**Hand-over after the visit: collaborative palletizing cell**

The customer builds packaging lines and sells them complete. It wants a palletizing cell to put at the end of its own lines: a machine that works beside people without a fence, takes cartons off a conveyor and stacks them on two pallets. It expects to take 150 a year.

- **Cartons:** 400 × 300 × 300 mm, up to 20 kg, tops taped, stacked with no gaps. Six a minute or more.
- **Pallets:** up to 1,200 × 1,200 mm and 144 mm high, one each side. Stacks reach 1.6 m from the floor. One pallet is changed by pallet truck while the other fills.
- **Conveyor:** crosses the front, belt at 700 mm, carton centre 1.0 m from the cell's middle.
- **Floor space:** 3.7 m wide and 2.0 m deep, pallets included.
- **Moving:** users roll it between lines and won't drill the floor. 700 kg at most. With parts taken off it must pass a 1.3 m doorway.
- **Supplies:** 380 V three-phase, 3 kW; air at 0.5 to 0.8 MPa from a G1/2 hose.
- **Tooling:** the line builder has grippers of its own for ISO 9409-1-50-4-M6 and wants to swap them.
- **People:** ISO 10218 and ISO/TS 15066. With someone in a bay, no more than 250 mm/s and 140 N. The line builder brings its own scanners or light curtains. A stop or a power cut must not drop a carton, and a trapped person must be freed with the mains off. No loose cables or hoses on moving parts.
- **Service:** the electronics of any axis must be reachable without taking the machine apart.
- **Place:** indoors, with cardboard dust.
- **Cost:** about €25,000 to build, or the line builder goes back to fenced machines.

How it is built, and by whom, is open.

---

**What the far corner asks for**

The worst carton lies in the outer rear corner of the pallet. With the pallet 400 mm from the cell's middle, that carton's centre is up to 400 mm along and 1,450 mm out, so 1,504 mm away. The tool hangs 404 mm below the wrist axis. For the floor layer the wrist stands at 144 + 300 + 404 = 848 mm. For the top layer, with 100 mm of lift, it stands at 1,600 + 404 + 100 = 2,104 mm. The middle of the two is 1,476 mm, so the shoulder goes at 1,475 mm and one fixed height serves both ends. A lifting column would add an axis and its cost for nothing.

The tool runs 170 mm beside the base axis, which leaves 1,494 mm in the arm's plane. The reach is then √(1,494² + 627²) = 1,620 mm. Two links of 830 mm give 1,660 mm; two of 750 mm would fall short.

**An arm between the pallets, with five axes**

A gantry over both pallets needs posts at the outside of the bays, where pallet trucks pass. An arm on a central post leaves each bay open at the side and rear.

Cartons stay upright, so a sixth axis has no work. Four motors and levelling rods would also do, but rods open and close like scissors beside people. A fifth motor keeps the tool level instead.

The forearm runs beside the upper arm, with 97 mm between the tubes, so the elbow folds by 150°. The nearest carton needs 143°.

**Holding a taped carton**

Clamps need gaps between cartons, so the grip comes from above by vacuum. Eighteen 33 mm cups at 60 kPa hold 51 N each, 920 N together. A check valve in each holder shuts a cup that lies uncovered.

Tipping sets the pace, not weight. At 2.5 m/s² an outer cup carries 196/18 + 50 × 150/(12 × 44) = 25 N. I limit moves to 2.5 m/s² and 1.5 m/s.

**Five joints from three sizes**

Cables must run inside, so every joint is hollow: a frameless motor, a strain-wave reducer with its crossed roller bearing, a spring brake and two encoders round one bore. Planetary gearheads with motors behind them would block the bore. Three sizes serve five axes, which shares parts and helps the cost aim.

| Axis | Need, N·m | Reducer average / repeated peak, N·m |
|---|---|---|
| J1 | 140, arm stretched | 586 / 841 |
| J2 | 570 at the far corner, 610 at full reach | 586 / 841 |
| J3 | 250 | 281 / 459 |
| J4 | 31, tool down | 64 / 107 |
| J5 | a few | 64 / 107 |

For J2, carton, gripper and wrist are about 29 kg at 1.5 m, or 430 N·m; the arm adds the rest. Lifting at 2.5 m/s² from full reach takes 610 × 1.25 = 763 N·m. Through 161:1 at 75% efficiency that is 6.3 N·m, against 6 rated and 7.4 at the motor's peak current. The rotor's own inertia adds about 0.5 N·m; as the efficiency is assumed, that lift has to be measured. The J2 brake holds 8 × 161 = 1,290 N·m.

J1 carries no weight, so its brake has only 2 N·m. If a fault closes it at full reach, its 322 N·m and the gear's drag slow the arm at 4.4 m/s². An outer cup then carries at most 41 of its 51 N, so the carton is not snatched off the cups.

The upper arm is 115 × 4 tube and the forearm 90 × 3, both 6061. At full reach the upper tube sees 610,000 × 57.5/2,150,000 = 16 MPa. Stiffness sets its size: it still lets the tool sag about 2 mm.

**Power, signals and air inside the arm**

Power, bus and air pass bores of 33, 25 and 14 mm. The air tube has a rotary elbow at each joint, so it never twists. In the wrist, slack coils wind and unwind. A drive board sits under each joint's cap, so only the 48 V supply, a bus cable and air run through.

**A base that rolls and does not rock**

The base is a T. The crossbar lies at the conveyor, and an outrigger reaches out in front of each pallet. A frame round the pallets would stop the trucks.

Suppose J2 presses the gripper onto a jammed stack at its peak torque. The stack pushes back with (841 + 610)/1.66 = 874 N. On feet 644 mm apart the cell would resist tipping only about 1.4 times over. The outriggers move the tipping line to 0.8 m from the middle and raise that to about 2.4.

The deck is 20 mm S235 and weighs 214 kg, so there is no separate ballast. Frame and pedestal are sawn tube; the pedestal is 180 × 180 × 8 and bolts down with eight M16.

Six levelling feet carry the cell at work. The four castors hang 14 mm clear of the floor and roll once the feet are wound up. Each outrigger unscrews at two splice plates. The lower plate is loose, so the joint does not depend on the tubes' tolerances.

**Cabinet and supply**

The cabinet, 1,220 × 390 × 1,000 mm of 2 mm sheet, stands over the pedestal and carries none of the arm's load. Doors, hatch and roof opening are sealed against dust, and two filter fans cool it. The panel sits on a 45° slope.

The motors add up to 5.7 kW, so the controller plans each move to 40 A at 48 V on average, 1.9 kW, and caps the peaks at 48 A.

**Stopping without dropping**

A two-channel safety controller works two contactors and two safe-torque-off lines. An emergency stop or mains failure ramps the arm down first, in a power cut on a buffer module. The dump valve keeps its position without power, the ejector goes on sucking, and a non-return valve shuts the chamber if the air fails.

To free someone, a keyed button opens one joint's brake from the back-up supply, with that motor's windings shorted so that the arm sinks slowly. That would press harder on someone under the gripper, so a 48 V battery also lets the drives raise the arm with the mains off, at 50 mm/s while the start button is held. At full reach J2 needs 610 × 0.05/1.66 = 18 W for that, or 24 W at 75% efficiency; with the motors' heat I allow 400 W. Over the 15 minutes that the back-up supply lasts, that is 100 Wh, and the battery holds 120 Wh. Each bay has a socket for its scanner; while that is empty, the arm stays slow.

**Making 150 a year**

The five joint housings, the forearm elbow and the arm's foot are A356 sand castings, milled at their mouths. Die-casting tools for seven shapes would weigh too heavily on 150 sets. The caps are ABS from simple moulds. Hubs, sleeves, shafts and collars are turned; sheet is laser-cut and bent; the gripper's body and adapter are milled. Reducers, motors, brakes, encoders, valves and switchgear are bought.

**Assembly and service**

Each drive is built as a cartridge and slid into its housing. The arm joins from the base outwards at sockets with a clocking pin and radial screws, and the leads are threaded as it grows. Boards and caps stay reachable: four cap screws, the air tube, the cable bridge, two board screws and the plugs free a board. Before any work on the arm, the drive breaker is switched off as well as the isolator, since the battery could still move the arm. Four M6 screws release the gripper at the tool flange.

**Check against the brief**

- **20 kg:** met over the pallet: half the cycle runs empty, at 277 N·m, so J2 averages about 470 N·m against 586. A dwell at the far corner has only 3% between 570 and 586 N·m, so the estimated masses have to be weighed. At full reach the arm may pass but not dwell.
- **Pallets and stack:** met. The reach still suffices with the pallet 50 mm from the base, at 1,655 of 1,660 mm. One pallet is changed from the side or rear while the other fills slowly. Cartons lower than about 205 mm would not reach the far corner of the floor layer.
- **Conveyor:** met; the wrist is 71 mm below the shoulder there.
- **Six a minute:** to be tested. A 4.5 m path takes 3.6 s each way; with 1.2 s for gripping, that makes seven.
- **Floor space:** met, 3.35 × 1.72 m over the feet.
- **Mass and rolling:** met, 600 to 650 kg on four castors rated 250 kg each.
- **Doorway:** met, 1.17 m without outriggers.
- **No floor anchors:** met by calculation.
- **3 kW:** met, about 2.4 kW on average with losses. One-second peaks at the drive supply's full 63 A would take 3.8 kW, so the controller caps them at 48 A, or 2.3 kW; with losses in the same share that is 2.9 kW. The test of six a minute has to run with that cap and measure the draw.
- **Air:** met for the G1/2 hose and 0.8 MPa. Whether 0.5 MPa still gives 60 kPa at the cups has to be worked out from the drop through the 6 mm tube and five elbows.
- **Tool face:** not met beyond the hole pattern of ISO 9409-1-50-4-M6; the flange is 80 mm across, where the standard has 63 mm, and air and signals leave it only through a connector in its middle. The line builder's grippers therefore need an adapter with a 63 mm face and the matching plug. What do they weigh? Each 1 kg more than this gripper, adapter included, takes 15 of the 16 N·m that J2 has left at the far corner.
- **ISO 10218 and ISO/TS 15066, 250 mm/s and 140 N, stops, power cut:** 140 N not met yet, the rest to be tested. By the contact model of ISO/TS 15066, the loaded arm hits a chest (20 kg reduced mass, 25 N/mm) with 0.25 × √(20 × 25,000) = 177 N, so the slow speed must first come down below 200 mm/s.
- **Freeing a person with the mains off:** not met in every case, the rest to be tested. The battery can raise the arm off someone under it for 15 minutes. With a dead drive the arm can only sink, and once the back-up supply is empty it can't move at all. How someone under it is freed then is unsolved and holds up release.
- **No loose cables:** met.
- **Access to electronics:** met.
- **Dust:** to be tested.
- **Cost:** not costed, and the battery adds to it. The bought parts have to be quoted and the total set against €25,000. Three joint sizes, sand castings, sawn tube and bent sheet serve it.

One more limit: J4 is sized for the tool pointing down. Turning a full carton level needs about 119 N·m, more than its peak.

**Open points**

The model that follows doesn't have these yet:

- **Adapter for the tool face:** waits for the line builder's answer and holds up only the swap to those grippers.
- **Slow speed below 200 mm/s:** the arm is still held to 250 mm/s; this has to be lowered before the contact force is tested.
- **Freeing someone under the arm with a dead drive or an empty back-up supply:** needs a solution before release.

design.py (build123d, millimetres) builds the pieces and their assembly, and ends with product, the parts list, where each made piece names the folder of its shop programs. Its other words: bodies: what moves as one, the first standing still; joins: how the copies of a body hold; joints: a tree, each at 0 in the pose drawn; stops: copies that meet at the end of a range; couples: gears, screws, belts and cables; cables: drawn only; order: each copy with the way it comes from, and how far; show: about six seconds of the product at work; yearly: how many are made in a year; spec: the ratings, loads, sizes and flows of such a product; drives: what moves each axis; tools: tool points with their payload. Part 1 of 5:

FILE: design.py
"""Collaborative palletizing cell: a five-axis arm with a vacuum gripper on a control cabinet and a T-shaped base."""

import math
from collections import defaultdict
from functools import cache
from types import SimpleNamespace as Sizes

from build123d import *


# ---------------------------------------------------------------- sizes: threads
PITCH = {2: 0.4, 3: 0.5, 4: 0.7, 5: 0.8, 6: 1, 8: 1.25, 10: 1.5, 12: 1.75, 16: 2, 20: 2.5}
TAP_DRILL = {3: 2.5, 4: 3.3, 5: 4.2, 6: 5, 8: 6.8, 10: 8.5, 12: 10.2, 16: 14, 20: 17.5}
CLEAR = {3: 3.4, 4: 4.5, 5: 5.5, 6: 6.6, 8: 9, 10: 11, 12: 13.5, 16: 17.5}
CAP_HEAD = {3: 5.5, 4: 7, 5: 8.5, 6: 10, 8: 13, 12: 18, 16: 24}
BUTTON_HEAD = {3: 5.7, 4: 7.6, 5: 9.5, 6: 10.5, 8: 14}
KEY = {3: 2.5, 4: 3, 5: 4, 6: 5, 8: 6, 12: 10, 16: 14}
SMALL_KEY = {3: 2, 4: 2.5, 5: 3, 6: 4, 8: 5, 10: 6}
COUNTERBORE = {3: 6.5, 4: 8, 5: 10, 6: 11}
SUNK_HEAD = 2.24  # ISO 10642: head diameter over thread diameter
G18_D, G18_PITCH, G18_DRILL = 9.73, 0.907, 8.8  # G1/8
PANEL_THREAD, PANEL_PITCH, PANEL_HOLE = 22, 1.5, 22.5  # IEC 60947-5-1 buttons, and the locks

# ---------------------------------------------------------------- sizes: base
BASE_FRONT, BASE_LENGTH, BASE_HALF, CROSSBAR_HALF = -777, 1700, 387, 585
BASE_REAR = BASE_FRONT + BASE_LENGTH
DECK_TOP, DECK_T = 250, 20
SKIRT_T, SKIRT_H, APRON_H = 3, 122, 118
EDGE_BREAK = 0.3  # on the cut edges of plates and walls that are too large or too thin to tumble, and are deburred at the bench before the powder
FRAME_H, RAIL_WALL, RAIL_R = 90, 6, 9
CROSSBAR_W, CROSSBAR_WALL, CROSSBAR_R = 160, 10, 12
FRAME_BOTTOM = DECK_TOP - DECK_T - FRAME_H
CROSSBAR_FRONT = BASE_FRONT + SKIRT_T
CROSSBAR_BACK = CROSSBAR_FRONT + CROSSBAR_W
FRAME_REAR, FRAME_HALF = BASE_REAR - SKIRT_T, BASE_HALF - SKIRT_T
RAIL_Y, RAIL_LENGTH = FRAME_HALF - FRAME_H / 2, FRAME_REAR - CROSSBAR_BACK
MEMBER_X, MEMBER_LENGTH = (-130, 130, FRAME_REAR - FRAME_H / 2), 2 * (FRAME_HALF - FRAME_H)
APRON_SCREW_Y = (-568, -538, -490, -322, -160, 0, 160, 322, 490, 538, 568)
APRON_SCREW_Z = 156  # clear of the tube's corner
OUTRIGGER, OUTRIGGER_WALL, OUTRIGGER_R, OUTRIGGER_X, OUTRIGGER_TIP = 110, 4, 6, -680, 1660
OUTRIGGER_LENGTH = OUTRIGGER_TIP - SKIRT_T - CROSSBAR_HALF
SPLICE_FROM, SPLICE_LENGTH, SPLICE_T, SPLICE_SCREW_Y = 415, 320, 10, (437, 497, 557)
LOWER_SCREW_Y, SPLICE_PAD = (620, 665, 710), (60, 145)  # the lower plate's screws into the outrigger, and their tapped pad inside it
PAD_T, FOOT_PAD, CASTOR_PAD = 12, 100, (90, 100)
PAD_BOTTOM = FRAME_BOTTOM - PAD_T
FOOT_Y, FOOT_X, OUTRIGGER_FOOT_Y, STUD_HOLE = 322, (-717, 862), 1605, 24
FOOT_D, FOOT_H, STUD_TOP, FOOT_NUT_Z = 140, 26, 175, 50
JAM_NUT_T = 10  # thin nut that locks each foot against its pad
CASTOR_X, CASTOR_Y, CASTOR_BOLTS, CASTOR_PLATE_T, CASTOR_TRAIL = (-565, 710), 332, (60, 74), 4, 35  # each swivels clear of the foot beside it, at any height
WHEEL_D, WHEEL_W, WHEEL_DROP, WHEEL_CROWN = 80, 36, 74, 4

# ---------------------------------------------------------------- sizes: pedestal
COLUMN, COLUMN_WALL, COLUMN_R, PEDESTAL_PLATE_T, PEDESTAL_TOP = 180, 8, 16, 20, 1246
TOP_PLATE_T = PEDESTAL_PLATE_T - 1  # faced, then welded with its seat clamped to a flat jig
COLUMN_LENGTH = PEDESTAL_TOP - DECK_TOP - PEDESTAL_PLATE_T - TOP_PLATE_T
SOLE_PLATE, SOLE_WASHER_T = (340, 300), 3
SOLE_BOLTS = [(x, y) for x in (-143, 0, 143) for y in (-123, 0, 123) if x or y]
GUSSET_W, GUSSET_H, GUSSET_T, GUSSET_Y, GUSSET_NIP = 70, 220, 10, 55, 15
TOP_PLATE_X, TOP_PLATE_HALF, CABLE_HOLE_X, CABLE_HOLE_D = (-295, 145), 120, -190, 50

# ---------------------------------------------------------------- sizes: cabinet
SHEET, BEND_R = 2, 2
BEND = SHEET + BEND_R
CABINET_FRONT, CABINET_REAR, CABINET_HALF, ROOF, SLOPE = -360, 860, 195, 1250, 275
WALL_FLANGE, WALL_BOLT_X, WALL_BOLT_Y = 43, (-310, 100, 830), 163
ROOF_OPENING_X, ROOF_OPENING_HALF = (-282, 130), 108
ROOF_SEAL = (3, 10)  # free height and width of the foam between the pedestal's top plate and the roof
ROOF_PLUGS, ROOF_PLUG_HOLE = {"dark": (422, 109), "light": (530, 109)}, 28
DOOR_Z, FRONT_DOOR_X, REAR_DOOR_X, DOOR_CUT = (300, 1198), (-312, 196), (248, 790), 226
DOOR_GAP, DOOR_DEPTH = 3, 18
DOOR_SEAL, LAND_DEPTH, LAND_LIP = (6, 10), 24, 22  # free height and width of the foam, and the frame behind each door that carries it
HINGE_Z, HINGE_W, HINGE_H, HINGE_T, HINGE_RISE, HINGE_BOLTS = (365, 750, 1135), 44, 44, 4, 5, (28, 28)
FRONT_HINGE_X, REAR_HINGE_X = FRONT_DOOR_X[1] - DOOR_GAP / 2, REAR_DOOR_X[0] + DOOR_GAP / 2
FRONT_LOCKS, REAR_LOCKS = [(-262, 995), (-262, 502)], [(689, 1018), (749, 502)]
FRONT_PULL, REAR_PULL, PULL, PULL_HOLE = (-240, 750), (721, 750), (35, 100), (30, 94)
PULL_DEPTH, PULL_LIP, CAM_T, CAM_RAMP = 26, 9, 4, 3.2
HATCH, HATCH_T, HATCH_Z, HATCH_BOLTS, HATCH_HOLE = (224, 246), 1.5, 423, (204, 226), (180, 200)
GROMMETS, GROMMET_HOLE = [(-103, 605), (156, 351)], 20
VALVE_BOLTS, VALVE_Z, VALVE_PLATE, VALVE_STAND = (160, 114), 1050, (184, 138), 12
REGULATOR_OUT, REGULATOR_Z, REGULATOR_BODY, REGULATOR_H = 42, 779, 53, 58
BRACKET_BOLT_Y, BRACKET_BOLT_Z, AIR_ELBOW_Y = 20, 828, 42
BOX_X, BOX_HALF, BOX_H, BOX_POST_Y, BOX_PORT, BOX_PORT_AT = (-272, -94), 90, 62, 62, (26, 32), (-238, 28)
BOX_MID = sum(BOX_X) / 2
SLOPE_MID = (CABINET_REAR - SLOPE / 2, ROOF - SLOPE / 2)
SCREEN, SCREEN_HOLE, SCREEN_BOLTS, SCREEN_UP = (290, 225), (256, 190), (274, 209), 55
BUTTON_Y, BUTTON_UP = {"Start button": -135, "Pause button": -80, "Reset button": -25, "Release button": 40, "Emergency stop": 120}, -125
FAN, FAN_HOLE, FAN_BOLTS, REAR_FAN_Z, SIDE_FAN = 150, 120, 136, 440, (-220, 1050)
SWITCH, SWITCH_HOLE, SWITCH_BOLTS, ISOLATOR_AT, INLET_AT = 75, 52, 60, (-40, 850), (-40, 650)
SAFEGUARDS_AT, SAFEGUARD_DEPTH = [(-125, 850), (-125, 780)], 28  # sockets on the rear wall for a scanner or light curtain at each bay
PLATE_X, PLATE_Z, PLATE_T, PLATE_STAND, PLATE_EDGE = (130, 810), (320, 980), 3, 22, 20
PLATE_Y = CABINET_HALF - PLATE_STAND - PLATE_T
DIN_RAIL_X, DIN_RAIL_Z, DIN_RAIL_BOLT_X = (165, 775), 860, range(190, 751, 140)  # EN 60715 top hat rail 35 x 7.5
# Units on the mounting plate: middle x, z, width, height, depth
PLATE_UNITS = {"Drive supply": (470, 455, 480, 210, 84), "Robot controller": (310, 680, 260, 150, 70),
               "Mains filter": (600, 720, 150, 70, 60), "Brake chopper": (620, 625, 190, 60, 50), "Link buffer": (755, 725, 60, 120, 125),
               "Drive battery": (770, 470, 40, 230, 100)}
EAR, EAR_T = 18, 3
# Units on the rail: middle x, width, height, depth
RAIL_UNITS = {"Terminal block": ((222,), 80, 55, 48), "Safety controller": ((292,), 45, 100, 115), "Contactor": ((345, 395), 45, 78, 95),
              "Drive breaker": ((438,), 27, 85, 75), "Inrush limiter": ((475,), 36, 90, 60), "Control supply": ((532,), 63, 125, 113),
              "Back-up supply": ((605,), 70, 125, 120), "Breaker": ((675,), 54, 85, 75), "Earth terminal": ((730,), 40, 55, 48)}
EARTH_STUDS = {"post": (222, 560), "front": (130, 560), "rear": (315, 560)}
COLUMN_EARTH_Z = 640

# ---------------------------------------------------------------- sizes: arm
SHOULDER_Z, UPPER_ARM, FOREARM = 1475, 830, 830
FOOT_PLATE, FOOT_PLATE_T, FOOT_BOLTS, FOOT_DOWELS = 184, 28, 148, [(82, -54), (-82, 54)]
FOOT_DOWEL, FOOT_DOWEL_PLAY, FOOT_SLOT = (8, 24), 0.03, (10, 14)  # half of each dowel stands out; length and depth of the slot for the second
FOOT_PORT_D, FOOT_PORT_Z, FOOT_SINK, FOOT_WASHER = 25, 42, 15.5, (13, 24, 2.5)  # ISO 7089 M12
CAST_DRAFT, MOULD_DRAFT, PIN_DRAFT, SLANT = 1.5, 1, 0.6, 18
BAND_T, CAP_WALL, CAP_GAP, BOSS_H, SEAT_IN = 1, 2.5, 1, 16, 3.5
# On the diameter: spigots; hubs, collars and encoder rings; bonded seats; outer bearing rings; inner rings, cams and centring pilots (k6); the glue round drawn tube (EN 754-7, 0.6 with ovality)
FIT, SLIP, BOND, SNUG, JOURNAL_FIT, TUBE_GAP = 0.1, 0.06, 0.06, 0.02, 0.01, 0.7

# The three sizes of joint. z runs from the output seam to the cap
LARGE = Sizes(name="Large", d=180, neck=180, wall=6, bulge=38, blend=7, holes=16,
              socket=164, socket_depth=22, core=158, radial=(6, 20), radial_at=11, band=18,
              gear=170, gear_length=52, ring_z=8, race=140, cup=102, ratio=160, gear_size=40,
              gear_pcd=158, gear_screw=(6, 65), out_pcd=122, out_screw=(6, 25), out_grip=12, oring=(106, 2), flange_oring=(143, 2), hub_seal=(45, 52), press=0.08,
              flange_t=8, shoulder_t=14, shoulder_bore=140, bearing=(50, 65, 7), bearing_name="61810", waves=5, bore=42, tube=(38, 33),
              motor=115, rotor=74, stack=40, end_turn=9, sleeve=133, shield_t=8, shield_screw=(4, 16), shield_angles=(30, 110, 150, 210, 290, 330),
              brake=92, brake_length=24, brake_screw=(3, 30), lead_r=52, lead_d=5.5, leads=3, spacer_at=(30, 40), down_x=72,
              circlip=Sizes(groove=45.5, width=1.85, t=1.75, b=5, margin=4), puller=4)
MEDIUM = Sizes(name="Medium", d=150, neck=150, wall=5, bulge=50, blend=8, holes=16,
               socket=136, socket_depth=18, core=131, radial=(5, 16), radial_at=10, band=16,
               gear=142, gear_length=43, ring_z=7, race=116, cup=82, ratio=120, gear_size=32,
               gear_pcd=132, gear_screw=(5, 55), out_pcd=100, out_screw=(5, 20), out_grip=10, oring=(86, 2), flange_oring=(119, 2), hub_seal=(35, 42), press=0.07,
               flange_t=7, shoulder_t=12, shoulder_bore=118, bearing=(40, 52, 7), bearing_name="61808", waves=4, bore=33, tube=(30, 25),
               motor=94, rotor=60, stack=30, end_turn=8, sleeve=112, shield_t=8, shield_screw=(4, 16), shield_angles=(30, 110, 150, 210, 290, 330),
               brake=78, brake_length=19, brake_screw=(3, 30), lead_r=42, lead_d=4.2, leads=3, spacer_at=(30, 40), down_x=62,
               circlip=Sizes(groove=36, width=1.85, t=1.75, b=4.2, margin=3), puller=4)
SMALL = Sizes(name="Small", d=98, neck=94, wall=4, bulge=22, blend=6, holes=8,
              socket=86, socket_depth=14, core=82, radial=(4, 12), radial_at=8, band=12,
              gear=90, gear_length=31, ring_z=5, race=74, cup=52, ratio=100, gear_size=20,
              gear_pcd=84, gear_screw=(3, 40), out_pcd=62, out_screw=(3, 12), out_grip=6, oring=(54, 1.2), flange_oring=(76, 1.2), hub_seal=(21, 29), press=0.055,
              flange_t=5, shoulder_t=9, shoulder_bore=76, bearing=(25, 37, 7), bearing_name="6805", waves=3, bore=19, tube=(18, 15),
              motor=60, rotor=38, stack=20, end_turn=5, sleeve=73, shield_t=7, shield_screw=(3, 12), shield_angles=(20, 110, 200, 290),
              brake=48, brake_length=14, brake_screw=(3, 20), lead_r=26.5, lead_d=4, leads=1, spacer_at=(20, 26), down_x=40,
              circlip=Sizes(groove=22, width=1.3, t=1.2, b=2.8, margin=1.5), puller=3)
SEAM, PILOT, ENCODER_T, BOARD_T, UPPER_SPACER, FLAT = 0.5, 4, 5, 1.6, 12, 0.8
GEAR_BOLTS, OUTPUT_BOLTS, GEAR_PILOT = 12, 16, 1.5  # hat-type reducers of sizes 20 to 40: holes in the outer ring, threads in the output ring, depth of the centring
SPRING_W, SPRING_T, SPRING_FREE, SPRING_PLAY = 2.5, 0.5, 2, 0.8  # the wave spring's strip, its free height, and its play in the bearing's seat
END_FLOAT = 0.4  # how far the rear bearing can give before the wave spring lies flat
SPRING_GAP = SPRING_T + END_FLOAT
HUB_SEAL_W, SHAFT_END, TUBE_SHOULDER = 4, -0.5, -1.5  # the lip seal in the hub, and where the rotor shaft and the cable tube's shoulder end behind it
TRACK_RELIEF = 0.1  # the shaft seal's track lies so far under the journal, within h11, and the front bearing passes over it
LEAD_GAP, SLEEVE_T, LINER_T, LINER_OUT = 0.5, 0.5, 0.5, 1  # between a motor's leads; their sleeve; the wrist's PTFE liners, and how far they stand out of the cable tube
LOCATOR, LOCATOR_OUT, LOCATOR_HOLE, CLOCK_PIN_OUT, ZERO_HOLE = (3, 8), 3.5, 3.1, 3, 3  # dowels of the motor sleeve, pin of each hub and collar, hole for the mastering gauge
CLIP_LENGTH, CLIP_OVER, FITTING_WAIST, COLLET = 6.5, 2.2, 8.4, 3.5  # the clip that holds the air elbow by its waist, and how far it reaches past the middle
CLIP_SLIT = (3, 16)  # width and depth of the slit that lets the clip's arms bend
HEAT_X, HEAT_W, HEAT_FOOT, HEAT_GAP, GAP_PAD_T = (-64, -51), 42, 9, 2.7, 3  # the block under the transistors, and its soft pad
BRIDGE_T, BRIDGE_H, BRIDGE_BAR, KEYHOLE, AIR_PLAY = 2, 8, 8, 0.8, 0.5  # the cable bridge; a keyhole's slot over its diameter; the air tube turns freely in its hole
for j in (LARGE, MEDIUM, SMALL):
    j.branch_d = j.d - 2 * BAND_T
    j.shoulder_z = j.gear_length + j.flange_t
    j.cam_z = (5, 5 + j.gear_size // 2)
    j.circlip_z = j.cam_z[0] + j.circlip.margin  # DIN 471
    j.lead_x = [(k - (j.leads - 1) / 2) * (j.lead_d + LEAD_GAP) for k in range(j.leads)]
    j.front_bearing_z = j.gear_length + 3
    j.wall_z = j.front_bearing_z + j.bearing[2]
    j.stack_z = j.wall_z + 1 + j.end_turn
    j.sleeve_end = j.stack_z + j.stack + j.end_turn + 1 + PILOT
    j.rear_bearing_z = j.sleeve_end - PILOT
    j.brake_z = j.sleeve_end + j.shield_t
    j.motor_ring_z = j.brake_z + j.brake_length + 2
    j.reader_z = j.motor_ring_z + ENCODER_T + 1
    j.output_ring_z = j.reader_z + BOARD_T + 1
    j.board_z = j.reader_z + BOARD_T + UPPER_SPACER
    j.seat = j.bearing[0] - 2  # of the wave generator and the brake hub
    j.ring_seat = j.bearing[0] - 3
    j.shield_pcd = (j.motor + j.sleeve) / 2
    j.brake_pcd = j.brake - (8 if j is not SMALL else 5.5)
    j.ring_screw = (3 if j is not SMALL else 2, 5)
    j.pin_angle = 180 + 180 / j.holes
    j.cap_angles = (45, 120) if j is not SMALL else (35, 105)  # the cast bosses stay 4 mm clear of the board

# The five castings. branch_z: seam to the branch's axis; branch: its length; step: where the oval begins;
# rim: the cap's seam; knee: where that seam starts to slant; top: the cap's face; turn: of the hub against the branch, with the axis at zero
BASE = Sizes(name="Base", joint=LARGE, branch_z=110, branch=115, step=32, rim=214, knee=35, top=242, edge=10, turn=90)
SHOULDER = Sizes(name="Shoulder", joint=LARGE, branch_z=110, branch=115, step=32, rim=206, knee=None, top=234, edge=10, turn=0)
ELBOW = Sizes(name="Elbow", joint=MEDIUM, branch_z=100, branch=105, step=26, rim=194, knee=None, top=219, edge=9, turn=180)
WRIST = Sizes(name="Wrist", joint=SMALL, branch_z=77, branch=68, step=20, rim=165, knee=None, top=173, edge=4, turn=-90)
TOOL = Sizes(name="Tool", joint=SMALL, branch_z=102, branch=68, step=43, rim=153, knee=47, top=192, edge=6, turn=0)
HOUSINGS = (BASE, SHOULDER, ELBOW, WRIST, TOOL)
ELBOW_IN, ELBOW_OUT, ELBOW_BEND_R, ELBOW_CORE = 100, 105, 77, 139
UPPER_TUBE, FOREARM_TUBE = (115, 107), (90, 84)
# Collars. cone: diameter at its foot and height; ring: diameter and top; seat: where the tube ends
SHOULDER_COLLAR = Sizes(joint=LARGE, tube=UPPER_TUBE, cone=(176, 36), ring=(129, 66), seat=26, screw=(5, 10))
ELBOW_COLLAR = Sizes(joint=MEDIUM, tube=UPPER_TUBE, cone=(146, 30), ring=(129, 61), seat=21, screw=(5, 10))
FOREARM_COLLAR = Sizes(joint=MEDIUM, tube=FOREARM_TUBE, cone=(147, 30), ring=(105, 62), seat=22, screw=(4, 10))
WRIST_COLLAR = Sizes(joint=SMALL, tube=FOREARM_TUBE, cone=(105, 14), ring=(105, 46), seat=6, screw=(4, 10))
COLLAR_SCREWS, COLLAR_SCREW_IN, WAIST_W, WAIST_DEPTH = 8, 15, 16, 2
UPPER_TUBE_LENGTH = UPPER_ARM - SHOULDER.branch - ELBOW.branch - SHOULDER_COLLAR.seat - ELBOW_COLLAR.seat
FOREARM_TUBE_LENGTH = FOREARM - ELBOW_OUT - WRIST.branch - FOREARM_COLLAR.seat - WRIST_COLLAR.seat
FOOT_H_ARM = SHOULDER_Z - BASE.branch_z - PEDESTAL_TOP
UPPER_ARM_Y = -BASE.branch - SHOULDER.branch_z
FOREARM_Y = UPPER_ARM_Y + ELBOW.branch_z + ELBOW_IN
TOOL_Y = FOREARM_Y - WRIST.branch_z - TOOL.branch
ELBOW_Z = SHOULDER_Z + UPPER_ARM

# Drive boards: outline from x0 to x1, half width, corners at x0 and x1, cable hole, notch for the leads, the middle of the motor's pins, and each socket's kind and place
PHASE_PITCH, LARGE_MOTOR_AT, SMALL_MOTOR_AT = 13.6, (-75, 0), (-38, 25)
LARGE_BOARD = Sizes(name="Large", x=(-100, 36), half=45, corners=(5, 5), hole=30, notch=(16, 31), spacer_at=LARGE.spacer_at, motor_at=LARGE_MOTOR_AT,
                    sockets={"shaft power": ("RADSOK plus", -43, 30), "shaft return": ("RADSOK minus", -55, 28), "shaft bus": ("Nano-Fit 6", -42, -26),
                             "branch power": ("RADSOK plus", -17, 38), "branch return": ("RADSOK minus", -19, 26.5), "branch bus": ("Nano-Fit 6", -28, -25),
                             "brake": ("GH2", -46, -39), "encoder": ("GH6", -62, -34),
                             **{f"phase {phase}": ("RADSOK phase", LARGE_MOTOR_AT[0], (k - 1) * PHASE_PITCH) for k, phase in enumerate("UVW")}})
SMALL_BOARD = Sizes(name="Small", x=(-60, 24), half=30, corners=(16, 3), hole=17, notch=(12, 18), spacer_at=SMALL.spacer_at, motor_at=SMALL_MOTOR_AT,
                    sockets={"shaft power": ("XT30", -51, -2), "shaft bus": ("Nano-Fit 6", -31, -10), "branch power": ("XT30", 10.5, -12), "branch bus": ("Nano-Fit 6", -31, -21),
                             "brake": ("GH2", -11.5, -26), "encoder": ("GH6", -18.5, -17), "tool": ("GH4", -24, 3), "motor": ("MR30", *SMALL_MOTOR_AT)})
LARGE.board, MEDIUM.board, SMALL.board = LARGE_BOARD, LARGE_BOARD, SMALL_BOARD
# Keyed sockets with their plugs in: length, width, height. Each 3.6 mm RADSOK pole takes one core of up to 6 mm2 and bears 70 A; XT30 and MR30 bear 15 A, Nano-Fit 6.5 A and GH 1 A.
# Every plug passes the bores on its lead's way: a RADSOK (14 over the corners) the port bush and the larger cable tubes, XT30 and Nano-Fit (13) also the wrist's liners.
POLES = {"RADSOK plus": "red", "RADSOK minus": "black", "RADSOK phase": "orange"}
SOCKETS = {**{kind: (10, 10, 16) for kind in POLES}, "XT30": (10, 5, 20), "MR30": (13, 5, 18), "Nano-Fit 6": (9, 9, 16), "GH6": (11, 5, 6), "GH4": (8, 5, 6), "GH2": (6, 5, 6)}
SOCKET_PINS = {**{kind: (1, 1, PHASE_PITCH, 4) for kind in POLES}, "XT30": (2, 1, 5, 1.8), "MR30": (3, 1, 3.5, 1.8), "Nano-Fit 6": (2, 3, 2.5, 1.2)}  # columns, rows, pitch, hole
SOCKET_PEG = {"Nano-Fit 6": [(-2.59, 1.25)]}

# ---------------------------------------------------------------- sizes: gripper
FLANGE_D, FLANGE_T, FLANGE_PCD, FLANGE_PILOT, FLANGE_DOWEL = 80, 15, 50, 31.5, 6  # ISO 9409-1-50-4-M6
STEM_TUBE, STEM_FREE, UPPER_FLANGE_T, LOWER_FLANGE_T, SPIGOT_H = (36, 28), 152, 10, 9, 3
STEM_NECK, STEM_SEAT, STEM_GAP, STEM_BORE = 15, 4, 0.4, 24  # each flange's welding neck, its spigot in the tube, the play of that, and its bore
STEM_PCD, FLANGE_THREAD, DOWEL_DEPTH = 60, 10, 7
STEM_SLOT = (7, FLANGE_DOWEL + SLIP)  # length and width of the stem's slot for the dowel
COUPLING_LENGTH, COUPLING_NOSE = 20, (12, 9)  # each half of the tool's connector; diameter and length of the plug's nose
ADAPTER, ADAPTER_T, ADAPTER_R, ADAPTER_BOLTS = 110, 16, 2, (70, 84)
ADAPTER_POCKET = (84, 9)  # diameter and depth
GRIPPER, LID_T, GASKET_T, BODY_H, GRIPPER_R = (126, 300), 5, 1, 42, 3
CHAMBER, CHAMBER_R, FLOOR_T, GASKET_FREE, LID_THREAD = (102, 276), 10, 6, 1.2, 8
UNDERCUT, UNDERCUT_Z = 8, (12, 29)  # hollows the walls under the lid's threads
REBATE, TOP_REBATE_H, BOTTOM_REBATE_H = 3, 9, 9
LID_BOLTS = [(x, y) for x in (-55.5, 55.5) for y in (-135, -75, 75, 135)] + [(0, -144), (0, 144)]
CUP_PITCH, CUP_COUNT, HOLDER_D, HOLDER_H, CUP_D, CUP_H = (44, 50), (3, 6), 32, 32, 33, 20
GAUGE_PORT_Y, GAUGE_PORT_Z = 124, 21
EJECTOR, EJECTOR_AT, EJECTOR_BOLTS, EXHAUST_X, EXHAUST_D, BULKHEAD_D = (64, 70, 24), (0, 96), 56, -18, 12, 20
FILTER_X, FILTER_THREAD, FILTER_LENGTH, FILTER_HEAD, FILTER_HOLE = 12, (20, 1, 7), 20, 24, 26  # the ejector's filter, which unscrews through the lid
AIR_D, TOOL_CABLE_D, SERVICE_CABLE_D, AIR_FITTING, SWIVEL, FUSE, SEAL_RING_T = 6, 3, 4, (10.4, 16), (11, 8), (9, 24), 1

# ---------------------------------------------------------------- sizes: cables
# Diameters: from the cabinet to J3, and from there on. The 48 V cores run singly, and the bus is six loose cores in a braid
TRUNK, TWIG = {"air": AIR_D, "power": 5.5, "return": 5.5, "bus": 5.5}, {"air": AIR_D, "power": 2.4, "return": 2.4, "bus": 4}
# Where each lies in a joint's bore, and its y in the comb beside the motor
LARGE.lanes = MEDIUM.lanes = {"air": (7.5, 0), "power": (0, 7.5), "return": (-7.5, 0), "bus": (0, -7.5)}
LARGE.comb = MEDIUM.comb = {"air": 0, "power": 15, "return": 8, "bus": -8}
SMALL.lanes = {"air": (2.9, 0), "power": (-4.3, 1.6), "return": (-1.2, 4.5), "bus": (-2.2, -3.2)}
SMALL.comb = {"air": 0, "power": -9, "return": -5.5, "bus": -13.2}
LARGE.in_bore, MEDIUM.in_bore, SMALL.in_bore = TRUNK, TWIG, TWIG
LARGE.in_comb, MEDIUM.in_comb, SMALL.in_comb = TRUNK, TRUNK, TWIG
AIR_RISE, LEAD_RISE, LEAD_STEP = 38, 42, 3  # over the board: the air elbow, the lowest of a large motor's leads, and from one lead to the next
# Slack coils about the wrist's axes, which wind and unwind as these turn: radius, and z at the start and at the end. J4's lie in J5's branch, J5's under its cap
WRIST_COILS, TOOL_COIL = {"return": (28, -20.5, -26), "power": (31, -20.5, -26), "bus": (35, -18.5, -26)}, (30, 184, 174)
# Where each rises through the pedestal's top plate, from the middle of the hole
RISERS = {"power": (-4, 4), "return": (4, 4), "air": (-4, -4), "bus": (4, -4), "service": (-14, -12)}
CONNECTOR_X, CONNECTOR_W, CONNECTOR_H, CONNECTOR_BOLTS, CONNECTOR_EAR_T = (-158, -113), 30, 54, 44, 4

UP, DOWN = (Align.CENTER, Align.CENTER, Align.MIN), (Align.CENTER, Align.CENTER, Align.MAX)
FLIP = Rot(180, 0, 0)


# ---------------------------------------------------------------- features
def chamfered(points):
    """A closed outline, with a chamfer at each corner that has a third number."""
    out = []
    for before, p, after in zip(points[-1:] + points[:-1], points, points[1:] + points[:1]):
        for q in (before, after) if len(p) == 3 else (p,):
            share = p[2] / math.dist(p[:2], q[:2]) if len(p) == 3 else 0
            out.append((p[0] + (q[0] - p[0]) * share, p[1] + (q[1] - p[1]) * share))
    return out


def outline(points, plane=Plane.XY, radius=0):
    with BuildSketch(plane) as sketch:
        with BuildLine():
            Polyline(*chamfered(list(points)), close=True)
        make_face()
        if radius:
            fillet(sketch.vertices(), radius)
    return sketch.sketch


def panel(w, h, radius=0, at=(0, 0), z=0):
    with BuildSketch(Plane.XY.offset(z)) as sketch:
        with Locations(at):
            RectangleRounded(w, h, radius) if radius else Rectangle(w, h)
    return sketch.sketch


def hexagon(across, z=0):
    with BuildSketch(Plane.XY.offset(z)) as sketch:
        RegularPolygon(across / 2, 6, major_radius=False)
    return sketch.sketch


def ring_profile(inner, outer, z0, z1, edge=0):
    corner = (edge,) if edge else ()
    return [(inner / 2, z0, *corner), (outer / 2, z0, *corner), (outer / 2, z1, *corner), (inner / 2, z1, *corner)]


def spin(profile, mode=Mode.ADD):
    """Revolves a profile of (radius, z) about z."""
    revolve(outline(profile, Plane.XZ), Axis.Z, mode=mode)


def block(w, h, z0, z1, at=(0, 0), radius=0, mode=Mode.ADD):
    extrude(panel(w, h, radius, at, z0), z1 - z0, mode=mode)


def drill(where, d, depth):
    """Holes that run down the z axis of each location."""
    with Locations(*where):
        Cylinder(d / 2, depth, align=DOWN, mode=Mode.SUBTRACT)


def tap(where, d, depth):
    """Blind threads; the tap drill goes three pitches further."""
    drill(where, d, depth)
    drill(where, TAP_DRILL[d], depth + 3 * PITCH[d])


def countersink(where, d, depth):
    with Locations(*(place * Pos(0, 0, 1) for place in where)):
        Cone(d / 2, SUNK_HEAD * d / 2 + 1, (SUNK_HEAD - 1) * d / 2 + 1, align=DOWN, mode=Mode.SUBTRACT)
    drill(where, CLEAR[d], depth)


def spots(points, z=0, turn=Rot()):
    return [Pos(x, y, z) * turn for x, y in points]


def corners(w, h, at=(0, 0)):
    return [(at[0] + sx * w / 2, at[1] + sy * h / 2) for sx in (-1, 1) for sy in (-1, 1)]


def circle(pcd, count, start=0):
    angles = [math.radians(start + 360 * k / count) for k in range(count)]
    return [(pcd / 2 * math.cos(a), pcd / 2 * math.sin(a)) for a in angles]


def radial(d, count, z):
    """Locations round a barrel, their z axes pointing outwards."""
    return [Rot(0, 0, 360 * k / count) * Pos(d / 2, 0, z) * Rot(0, 90, 0) for k in range(count)]


def on(frame, where):
    return [frame * place for place in where]


def frame(origin, x, z):
    return Plane(origin, x_dir=x, z_dir=z).location


def inset(points, by):
    """A counter-clockwise polygon with every edge moved inwards."""
    out = []
    for a, p, b in zip(points[-1:] + points[:-1], points, points[1:] + points[:1]):
        m, n = ((Vector(v) - Vector(u)).normalized().rotate(Axis.Z, 90) for u, v in ((a, p), (p, b)))
        q = Vector(p) + (m + n) * (by / (1 + m.dot(n)))
        out.append((q.X, q.Y))
    return out


def bent(points, plane):
    """The section of a bent sheet that lies to the right of a line of points."""
    with BuildSketch(plane) as sketch:
        left = [Vector(p) for p in points]
        ways = [(b - a).normalized() for a, b in zip(left, left[1:])]
        sides = [w.rotate(Axis.Z, -90) for w in ways]
        right = [p + (m + n) * (SHEET / (1 + m.dot(n))) for p, m, n in zip(left, sides[:1] + sides, sides + sides[-1:])]
        with BuildLine():
            Polyline(*left, *right[::-1], close=True)
        make_face()
        for p, q, u, v in zip(left[1:], right[1:], ways, ways[1:]):
            inner, outer = (p, q) if u.cross(v).Z > 0 else (q, p)
            fillet(sketch.vertices().sort_by_distance(inner)[0], BEND_R)
            fillet(sketch.vertices().sort_by_distance(outer)[0], BEND)
    return sketch.sketch


def flange(a, b, depth, way=-1):
    """Bends a flange off the edge a-b of a counter-clockwise sheet whose outer face is z = 0; way: the side that it goes to."""
    a, b = (Vector(a), Vector(b))[::-way]
    along = (b - a).normalized()
    plane = Plane(a, x_dir=along.rotate(Axis.Z, 90 * way), z_dir=-along)
    extrude(bent([(-1, 0), (BEND, 0), (BEND, -depth)], plane), (b - a).length, dir=along)


def box_tube(w, h, wall, radius, length):
    """A square or rectangular tube from z = 0 upwards."""
    block(w, h, 0, length, radius=radius)
    block(w - 2 * wall, h - 2 * wall, 0, length, radius=radius - wall, mode=Mode.SUBTRACT)


def revolved(profile):
    with BuildPart() as part:
        spin(profile)
    return part.part


# ---------------------------------------------------------------- standard parts
@cache
def make_screw(standard, d, length):
    tip = [(0, -length), (d / 2, -length, min(0.12 * d, 0.6))]
    with BuildPart() as screw:
        if standard == "ISO4762":
            top, key = d, KEY[d]
            spin([*tip, (d / 2, 0), (CAP_HEAD[d] / 2, 0), (CAP_HEAD[d] / 2, top, d / 10), (0, top)])
        elif standard == "ISO7380":
            top, key, r = 0.55 * d, SMALL_KEY[d], BUTTON_HEAD[d] / 2
            spin([*tip, (d / 2, 0), (r, 0), (r, 0.15 * top), (0.9 * r, 0.4 * top), (0.42 * r, top), (0, top)])
        elif standard == "ISO4026":
            top, key = 0, d / 2
            spin([*tip, (d / 2, 0), (0, 0)])
        else:
            top, key = 0, SMALL_KEY[d]
            spin([*tip, (d / 2, (1 - SUNK_HEAD) * d / 2), (SUNK_HEAD * d / 2, 0), (0, 0)])
        extrude(hexagon(key, top), -0.4 * d, mode=Mode.SUBTRACT)
    return screw.part


def make_nut(d, across, height):
    with BuildPart() as nut:
        extrude(hexagon(across), height)
        drill([Pos(0, 0, height)], d, height)
    return nut.part


def make_dowel(d, length):
    return revolved([(0, 0), (d / 2, 0, d / 10), (d / 2, length, d / 10), (0, length)])


def make_spacer(d, length):
    """Hexagon spacer, stud below and thread above."""
    with BuildPart() as spacer:
        extrude(hexagon(CAP_HEAD[d] - 0.5), length)
        Cylinder(d / 2, 2 * d, align=DOWN)
        drill([Pos(0, 0, length)], d, 2.5 * d)
    return spacer.part


def make_clinch_nut():
    return revolved([(2, -0.9), (2.7, -0.9), (2.7, 0), (3.95, 0), (3.95, 2), (2, 2)])


def make_ring(d, outer, length):
    return revolved(ring_profile(d, outer, 0, length))


# ---------------------------------------------------------------- base
SPLICE_SPOTS = [(OUTRIGGER_X, side * y) for side in (-1, 1) for y in SPLICE_SCREW_Y]
WALL_SPOTS = [(x, side * WALL_BOLT_Y) for side in (-1, 1) for x in WALL_BOLT_X]
CROSSBAR_END = CROSSBAR_HALF - SKIRT_T
CROSSBAR_MID = CROSSBAR_FRONT + CROSSBAR_W / 2


def make_deck(edge=EDGE_BREAK):
    half = [(CROSSBAR_FRONT, -CROSSBAR_END), (CROSSBAR_BACK, -CROSSBAR_END), (CROSSBAR_BACK, -FRAME_HALF), (FRAME_REAR, -FRAME_HALF)]
    with BuildPart() as deck:
        extrude(outline(half + [(x, -y) for x, y in half[::-1]]), DECK_T)
        for points, d in ((SPLICE_SPOTS, 10), (SOLE_BOLTS, 16), (WALL_SPOTS, 8)):
            drill(spots(points, DECK_T), d, DECK_T)
    return deburred(deck.part, edge)


# Each tube lies along its own z, with its underside at -y
UNDER = Rot(90, 0, 0)
CROSSBAR_SPLICE_HOLES = [Pos(x - CROSSBAR_MID, -FRAME_H / 2, CROSSBAR_END + y) * UNDER for x, y in SPLICE_SPOTS]
CROSSBAR_STUD_HOLES = [Pos(FOOT_X[0] - CROSSBAR_MID, -FRAME_H / 2, CROSSBAR_END + s * FOOT_Y) * UNDER for s in (-1, 1)]
CROSSBAR_APRON_HOLES = [Pos(-CROSSBAR_W / 2, APRON_SCREW_Z - FRAME_BOTTOM - FRAME_H / 2, CROSSBAR_END + y) * Rot(0, -90, 0) for y in APRON_SCREW_Y]
RAIL_STUD_HOLE = [Pos(RAIL_Y - FOOT_Y, -FRAME_H / 2, FOOT_X[1] - CROSSBAR_BACK) * UNDER]
OUTRIGGER_STUD_HOLE = [Pos(0, -OUTRIGGER / 2, OUTRIGGER_FOOT_Y - CROSSBAR_HALF) * UNDER]
OUTRIGGER_SPLICE_HOLES = [Pos(0, -OUTRIGGER / 2, y - CROSSBAR_HALF) * UNDER for y in LOWER_SCREW_Y]
SPLICE_PAD_Y = CROSSBAR_HALF + 10 + SPLICE_PAD[1] / 2
SPLICE_PAD_HOLES = [(0, y - SPLICE_PAD_Y) for y in LOWER_SCREW_Y]


def make_crossbar():
    with BuildPart() as tube:
        box_tube(CROSSBAR_W, FRAME_H, CROSSBAR_WALL, CROSSBAR_R, 2 * CROSSBAR_END)
        for where, d in ((CROSSBAR_SPLICE_HOLES, 10), (CROSSBAR_STUD_HOLES, STUD_HOLE), (CROSSBAR_APRON_HOLES, 4)):
            drill(where, d, CROSSBAR_WALL)
    return tube.part


def make_rail():
    """The stud hole goes through both walls, so that one piece serves either side."""
    with BuildPart() as tube:
        box_tube(FRAME_H, FRAME_H, RAIL_WALL, RAIL_R, RAIL_LENGTH)
        drill(RAIL_STUD_HOLE, STUD_HOLE, FRAME_H)
    return tube.part


def make_cross_member():
    with BuildPart() as tube:
        box_tube(FRAME_H, FRAME_H, RAIL_WALL, RAIL_R, MEMBER_LENGTH)
    return tube.part


def plate(w, h, t, radius=0, holes=(), d=0):
    with BuildPart() as part:
        block(w, h, 0, t, radius=radius)
        if holes:
            drill(spots(holes, t), d, t)
    return part.part


def deburred(blank, edge):
    """A flat piece with a break round both faces; with edge = 0 it stays the laser's blank."""
    with BuildPart() as part:
        add(blank)
        if edge:
            chamfer([e for face in part.faces().filter_by(Axis.Z) for e in face.outer_wire().edges()], edge)
    return part.part


def make_front_apron(edge=EDGE_BREAK):
    return deburred(plate(2 * CROSSBAR_HALF, APRON_H, SKIRT_T, 1, [(y, APRON_SCREW_Z - DECK_TOP + APRON_H / 2) for y in APRON_SCREW_Y], CLEAR[4]), edge)


def make_side_skirt(edge=EDGE_BREAK):
    return deburred(plate(RAIL_LENGTH, SKIRT_H, SKIRT_T), edge)


def make_rear_skirt(edge=EDGE_BREAK):
    return deburred(plate(2 * BASE_HALF, SKIRT_H, SKIRT_T, 1), edge)


def make_crossbar_cap():
    return plate(CROSSBAR_W, DECK_TOP - FRAME_BOTTOM, SKIRT_T)


def make_foot_pad():
    return plate(FOOT_PAD, FOOT_PAD - 10, PAD_T, 5, [(0, 0)], 20)


def make_castor_pad():
    return plate(*CASTOR_PAD, PAD_T, 5, corners(*CASTOR_BOLTS), 8)


def make_outrigger():
    with BuildPart() as tube:
        box_tube(OUTRIGGER, OUTRIGGER, OUTRIGGER_WALL, OUTRIGGER_R, OUTRIGGER_LENGTH)
        drill(OUTRIGGER_STUD_HOLE, STUD_HOLE, OUTRIGGER_WALL)
        drill(OUTRIGGER_SPLICE_HOLES, CLEAR[10], OUTRIGGER_WALL)
    return tube.part


def make_outrigger_cap():
    return plate(OUTRIGGER, OUTRIGGER, SKIRT_T, OUTRIGGER_R)


def splice_plate(screws_at, edge):
    with BuildPart() as part:
        block(OUTRIGGER, SPLICE_LENGTH, 0, SPLICE_T, (0, SPLICE_FROM + SPLICE_LENGTH / 2), 8)
        countersink(spots([(0, y) for y in screws_at], SPLICE_T), 10, SPLICE_T)
    return deburred(part.part, edge)


def make_splice_plate(edge=EDGE_BREAK):
    """Welded on the outrigger, which hangs by it on the deck."""
    return splice_plate(SPLICE_SCREW_Y, edge)


def make_lower_splice_plate(edge=EDGE_BREAK):
    """Screwed on loose, so that the joint does not depend on the stock's tolerances."""
    return splice_plate(SPLICE_SCREW_Y + LOWER_SCREW_Y, edge)


def make_splice_pad():
    return plate(*SPLICE_PAD, PAD_T, 5, SPLICE_PAD_HOLES, 10)


def make_foot_disc():
    r = FOOT_D / 2
    return revolved([(0, 0), (r - 2, 0), (r, 2), (r, 9), (r - 6, 14), (0.55 * r, 21), (16, FOOT_H), (8, FOOT_H), (8, 10), (0, 10)])


def make_foot_stud():
    with BuildPart() as stud:
        spin([(0, 10), (8, 10), (8, FOOT_H), (10, FOOT_H), (10, STUD_TOP, 1.5), (0, STUD_TOP)])
        extrude(hexagon(22, FOOT_NUT_Z - 12), 12)
    return stud.part


def make_castor_plate():
    with BuildPart() as part:
        block(CASTOR_PAD[0] - 10, CASTOR_PAD[1] - 6, -CASTOR_PLATE_T, 0, radius=8)
        spin([(0, -CASTOR_PLATE_T), (24, -CASTOR_PLATE_T), (24, -12), (8, -12), (8, -18), (12, -18), (12, -21), (0, -21)])
        drill(spots(corners(*CASTOR_BOLTS)), CLEAR[8], CASTOR_PLATE_T)
    return part.part


def make_castor_fork():
    x = WHEEL_W / 2 + 0.2
    with BuildPart() as fork:
        spin(ring_profile(16.1, 60, -17.9, -12.1))
        for side in (-1, 1):
            leg = [(-20, -13), (20, -13), (CASTOR_TRAIL + 15, -WHEEL_DROP - 13, 6), (CASTOR_TRAIL - 15, -WHEEL_DROP - 13, 6)]
            extrude(outline(leg, Plane.YZ.offset(side * x)), side * 3)
        with Locations(Pos(0, CASTOR_TRAIL, -WHEEL_DROP) * Rot(0, 90, 0)):
            Cylinder(5, 2 * x + 10)
    return fork.part


def make_castor_wheel():
    """The crowned tread swivels on a small patch."""
    edge, half, bore = WHEEL_D / 2 - WHEEL_CROWN, WHEEL_W / 2, 10.1 / 2
    with BuildPart() as wheel:
        with BuildSketch(Plane.XZ):
            with BuildLine():
                Polyline((edge, half), (bore, half), (bore, -half), (edge, -half))
                ThreePointArc((edge, -half), (WHEEL_D / 2, 0), (edge, half))
            make_face()
        revolve(axis=Axis.Z)
        fillet([e for e in wheel.edges().filter_by(GeomType.CIRCLE) if e.is_closed and e.radius > 10], 3)
    return wheel.part


# ---------------------------------------------------------------- pedestal
def make_column():
    with BuildPart() as tube:
        box_tube(COLUMN, COLUMN, COLUMN_WALL, COLUMN_R, COLUMN_LENGTH)
    return tube.part


def make_sole_plate():
    return plate(*SOLE_PLATE, PEDESTAL_PLATE_T, 10, SOLE_BOLTS, CLEAR[16])


def make_gusset():
    with BuildPart() as part:
        extrude(outline([(0, 0, GUSSET_NIP), (GUSSET_W, 0), (GUSSET_W, GUSSET_NIP), (GUSSET_NIP, GUSSET_H), (0, GUSSET_H)]), GUSSET_T)
    return part.part


BOX_POSTS = [(BOX_MID, side * BOX_POST_Y) for side in (-1, 1)]
CONNECTOR_SCREWS = [(sum(CONNECTOR_X) / 2, side * CONNECTOR_BOLTS / 2) for side in (-1, 1)]


def make_top_plate():
    """The dowel holes are blind, as the column's wall lies under them; the dowels stand on their floors."""
    t, (dowel, length) = TOP_PLATE_T, FOOT_DOWEL
    with BuildPart() as part:
        block(TOP_PLATE_X[1] - TOP_PLATE_X[0], 2 * TOP_PLATE_HALF, 0, t, (sum(TOP_PLATE_X) / 2, 0), 10)
        for points, d in ((corners(FOOT_BOLTS, FOOT_BOLTS), 12), (BOX_POSTS + CONNECTOR_SCREWS, 4), ([(CABLE_HOLE_X, 0)], CABLE_HOLE_D)):
            drill(spots(points, t), d, t)
        drill(spots(FOOT_DOWELS, t), dowel, length / 2)
    return part.part


# ---------------------------------------------------------------- cabinet
INNER_HALF = CABINET_HALF - SHEET
DOOR_SIDE = frame((0, -CABINET_HALF, 0), (1, 0, 0), (0, -1, 0))
FAR_SIDE = frame((0, CABINET_HALF, 0), (-1, 0, 0), (0, 1, 0))
FRONT_SIDE = frame((CABINET_FRONT, 0, 0), (0, -1, 0), (-1, 0, 0))
REAR_SIDE = frame((CABINET_REAR, 0, 0), (0, 1, 0), (1, 0, 0))
SLOPE_SIDE = frame((SLOPE_MID[0], 0, SLOPE_MID[1]), (0, 1, 0), (1, 0, 1))
HOOD_LINE = [(CABINET_FRONT + SHEET, ROOF), (CABINET_REAR - SLOPE, ROOF), (CABINET_REAR, ROOF - SLOPE), (CABINET_REAR, DECK_TOP)]

FRONT_OPENING = [(FRONT_DOOR_X[0], DOOR_Z[0]), (FRONT_DOOR_X[1], DOOR_Z[0]), (FRONT_DOOR_X[1], DOOR_Z[1]), (FRONT_DOOR_X[0], DOOR_Z[1])]
REAR_OPENING = [(REAR_DOOR_X[0], DOOR_Z[0]), (REAR_DOOR_X[1], DOOR_Z[0]), (REAR_DOOR_X[1], DOOR_Z[1] - DOOR_CUT),
                (REAR_DOOR_X[1] - DOOR_CUT, DOOR_Z[1]), (REAR_DOOR_X[0], DOOR_Z[1])]
HINGES = {"front": [Pos(FRONT_HINGE_X, z) for z in HINGE_Z], "rear": [Pos(REAR_HINGE_X, z) * Rot(0, 0, 180) for z in HINGE_Z]}
PLATE_SPOTS = corners(PLATE_X[1] - PLATE_X[0] - 2 * PLATE_EDGE, PLATE_Z[1] - PLATE_Z[0] - 2 * PLATE_EDGE, (sum(PLATE_X) / 2, sum(PLATE_Z) / 2))
CLINCH_HOLE, STANDOFF_D = 5.4, {4: 7.1, 6: 8.7}


def hinge_bolts(door, side):
    """side: 1 on the post's leaf, -1 on the door's."""
    return [hinge * Pos(side * HINGE_BOLTS[0] / 2, s * HINGE_BOLTS[1] / 2) for hinge in HINGES[door] for s in (-1, 1)]


def window(place, w, h, radius=2):
    with Locations(place):
        add(plate(w, h, 3 * SHEET, radius).moved(Pos(0, 0, -2 * SHEET)), mode=Mode.SUBTRACT)


def side_wall(way, edge):
    """Seen from outside, with its outer face at z = 0; way: 1 if the front is on the left; edge: the break on the cabinet's corners."""
    low = DECK_TOP + BEND
    points = [(way * x, z) for x, z in ((CABINET_FRONT, low), (CABINET_REAR, low), *HOOD_LINE[2:0:-1], (CABINET_FRONT, ROOF))][::way]
    sheet = extrude(outline(points), -SHEET)
    if edge:
        chamfer(sheet.edges().group_by(Axis.Z)[-1].filter_by_position(Axis.Y, low + 1, ROOF), edge)
    flange(*sorted([(way * (CABINET_FRONT + BEND), low), (way * (CABINET_REAR - BEND), low)]), WALL_FLANGE)
    drill([Pos(way * x, DECK_TOP, WALL_BOLT_Y - CABINET_HALF) * Rot(90, 0, 0) for x in WALL_BOLT_X], CLEAR[8], SHEET)


def make_door_wall(edge=EDGE_BREAK):
    with BuildPart() as wall:
        side_wall(1, edge)
        for opening in (FRONT_OPENING, REAR_OPENING):
            extrude(outline(opening, radius=1), -SHEET, mode=Mode.SUBTRACT)
        if edge:
            chamfer([e for face in wall.faces().filter_by(Axis.Z) for wire in face.inner_wires() for e in wire.edges()], edge)
        drill(hinge_bolts("front", 1) + hinge_bolts("rear", 1), CLINCH_HOLE, SHEET)
    return wall.part


FAR_FAN = Pos(-SIDE_FAN[0], SIDE_FAN[1])
FAN_SCREWS, SWITCH_SCREWS = spots(corners(FAN_BOLTS, FAN_BOLTS)), spots(corners(SWITCH_BOLTS, SWITCH_BOLTS))


def make_far_wall(edge=EDGE_BREAK):
    with BuildPart() as wall:
        side_wall(-1, edge)
        drill([Pos(-x, z) for x, z in PLATE_SPOTS], STANDOFF_D[6], SHEET)
        window(FAR_FAN, FAN_HOLE, FAN_HOLE)
        drill(on(FAR_FAN, FAN_SCREWS), CLINCH_HOLE, SHEET)
    return wall.part


BRACKET_BOLTS = [(s * BRACKET_BOLT_Y, BRACKET_BOLT_Z) for s in (-1, 1)]
FRONT_WALL_SCREWS = spots(corners(*HATCH_BOLTS, (0, HATCH_Z)) + BRACKET_BOLTS)
GROMMET_SPOTS = [(-y, z) for y, z in GROMMETS + [(AIR_ELBOW_Y, REGULATOR_Z)]]


def make_front_wall(edge=EDGE_BREAK):
    with BuildPart() as wall:
        block(2 * INNER_HALF, ROOF - DECK_TOP, -SHEET, 0, (0, (ROOF + DECK_TOP) / 2))
        if edge:
            chamfer(wall.edges().group_by(Axis.Y)[-1].sort_by(Axis.Z)[-1], edge)
        window(Pos(0, HATCH_Z), *HATCH_HOLE, 5)
        drill(FRONT_WALL_SCREWS, CLINCH_HOLE, SHEET)
        drill(spots(corners(*VALVE_BOLTS, (0, VALVE_Z))), STANDOFF_D[4], SHEET)
        drill(spots(GROMMET_SPOTS), GROMMET_HOLE, SHEET)
    return wall.part


SCREEN_PLACE, REAR_FAN = SLOPE_SIDE * Pos(0, SCREEN_UP), REAR_SIDE * Pos(0, REAR_FAN_Z)
BUTTONS = {name: SLOPE_SIDE * Pos(y, BUTTON_UP) for name, y in BUTTON_Y.items()}
ISOLATOR, INLET = REAR_SIDE * Pos(*ISOLATOR_AT), REAR_SIDE * Pos(*INLET_AT)
SAFEGUARDS = on(REAR_SIDE, spots(SAFEGUARDS_AT))
HOOD_SCREWS = on(SCREEN_PLACE, spots(corners(*SCREEN_BOLTS))) + on(REAR_FAN, FAN_SCREWS) + on(ISOLATOR, SWITCH_SCREWS) + on(INLET, SWITCH_SCREWS)
PLUG_SPOTS = {shade: [Pos(x, s * y, ROOF) for s in (-1, 1)] for shade, (x, y) in ROOF_PLUGS.items()}


def make_hood():
    """Roof, sloping panel and rear wall in one piece."""
    with BuildPart() as hood:
        extrude(bent(HOOD_LINE, Plane.XZ), INNER_HALF, both=True)
        window(Pos(sum(ROOF_OPENING_X) / 2, 0, ROOF), ROOF_OPENING_X[1] - ROOF_OPENING_X[0], 2 * ROOF_OPENING_HALF, 4)
        drill(PLUG_SPOTS["dark"] + PLUG_SPOTS["light"], ROOF_PLUG_HOLE, SHEET)
        window(SCREEN_PLACE, *SCREEN_HOLE)
        window(REAR_FAN, FAN_HOLE, FAN_HOLE)
        drill([*BUTTONS.values(), *SAFEGUARDS], PANEL_HOLE, SHEET)
        drill([ISOLATOR, INLET], SWITCH_HOLE, SHEET)
        drill(HOOD_SCREWS, CLINCH_HOLE, SHEET)
    return hood.part


def pan(points, depth):
    """A sheet with a flange on each edge; points: its outside. Where a seal bears, the corners are welded and dressed; drawn open."""
    face = inset(points, BEND)
    extrude(outline(face), -SHEET)
    for a, b in zip(face, face[1:] + face[:1]):
        flange(a, b, depth)


def door(name, opening, locks, pull):
    with BuildPart() as part:
        pan(inset(opening, DOOR_GAP), DOOR_DEPTH)
        drill(spots(locks), PANEL_HOLE, SHEET)
        window(Pos(*pull), *PULL_HOLE, 1)
        drill(hinge_bolts(name, -1), CLINCH_HOLE, SHEET)
    return part.part


def make_front_door():
    return door("front", FRONT_OPENING, FRONT_LOCKS, FRONT_PULL)


def make_rear_door():
    return door("rear", REAR_OPENING, REAR_LOCKS, REAR_PULL)


def make_door_seal(opening):
    """On the land's face, at its free height."""
    face = Plane.XY.offset(SHEET - LAND_DEPTH)
    with BuildPart() as seal:
        extrude(outline(opening, face), DOOR_SEAL[0])
        extrude(outline(inset(opening, DOOR_SEAL[1]), face), DOOR_SEAL[0], mode=Mode.SUBTRACT)
    return seal.part


def door_land(opening):
    """A frame behind the opening, seen from inside."""
    seen = [(-x, z) for x, z in opening[::-1]]
    with BuildPart() as land:
        pan(inset(seen, -BEND), LAND_DEPTH - SHEET)
        extrude(outline(inset(seen, LAND_LIP), radius=5), -SHEET, mode=Mode.SUBTRACT)
    return land.part


def make_front_door_land():
    return door_land(FRONT_OPENING)


def make_rear_door_land():
    return door_land(REAR_OPENING)


def make_roof_seal():
    """Runs round the roof's opening, at its free height."""
    w, h, (height, width) = ROOF_OPENING_X[1] - ROOF_OPENING_X[0] + 2, 2 * ROOF_OPENING_HALF + 2, ROOF_SEAL
    with BuildPart() as seal:
        block(w + 2 * width, h + 2 * width, 0, height, radius=5 + width)
        block(w, h, 0, height, radius=5, mode=Mode.SUBTRACT)
    return seal.part
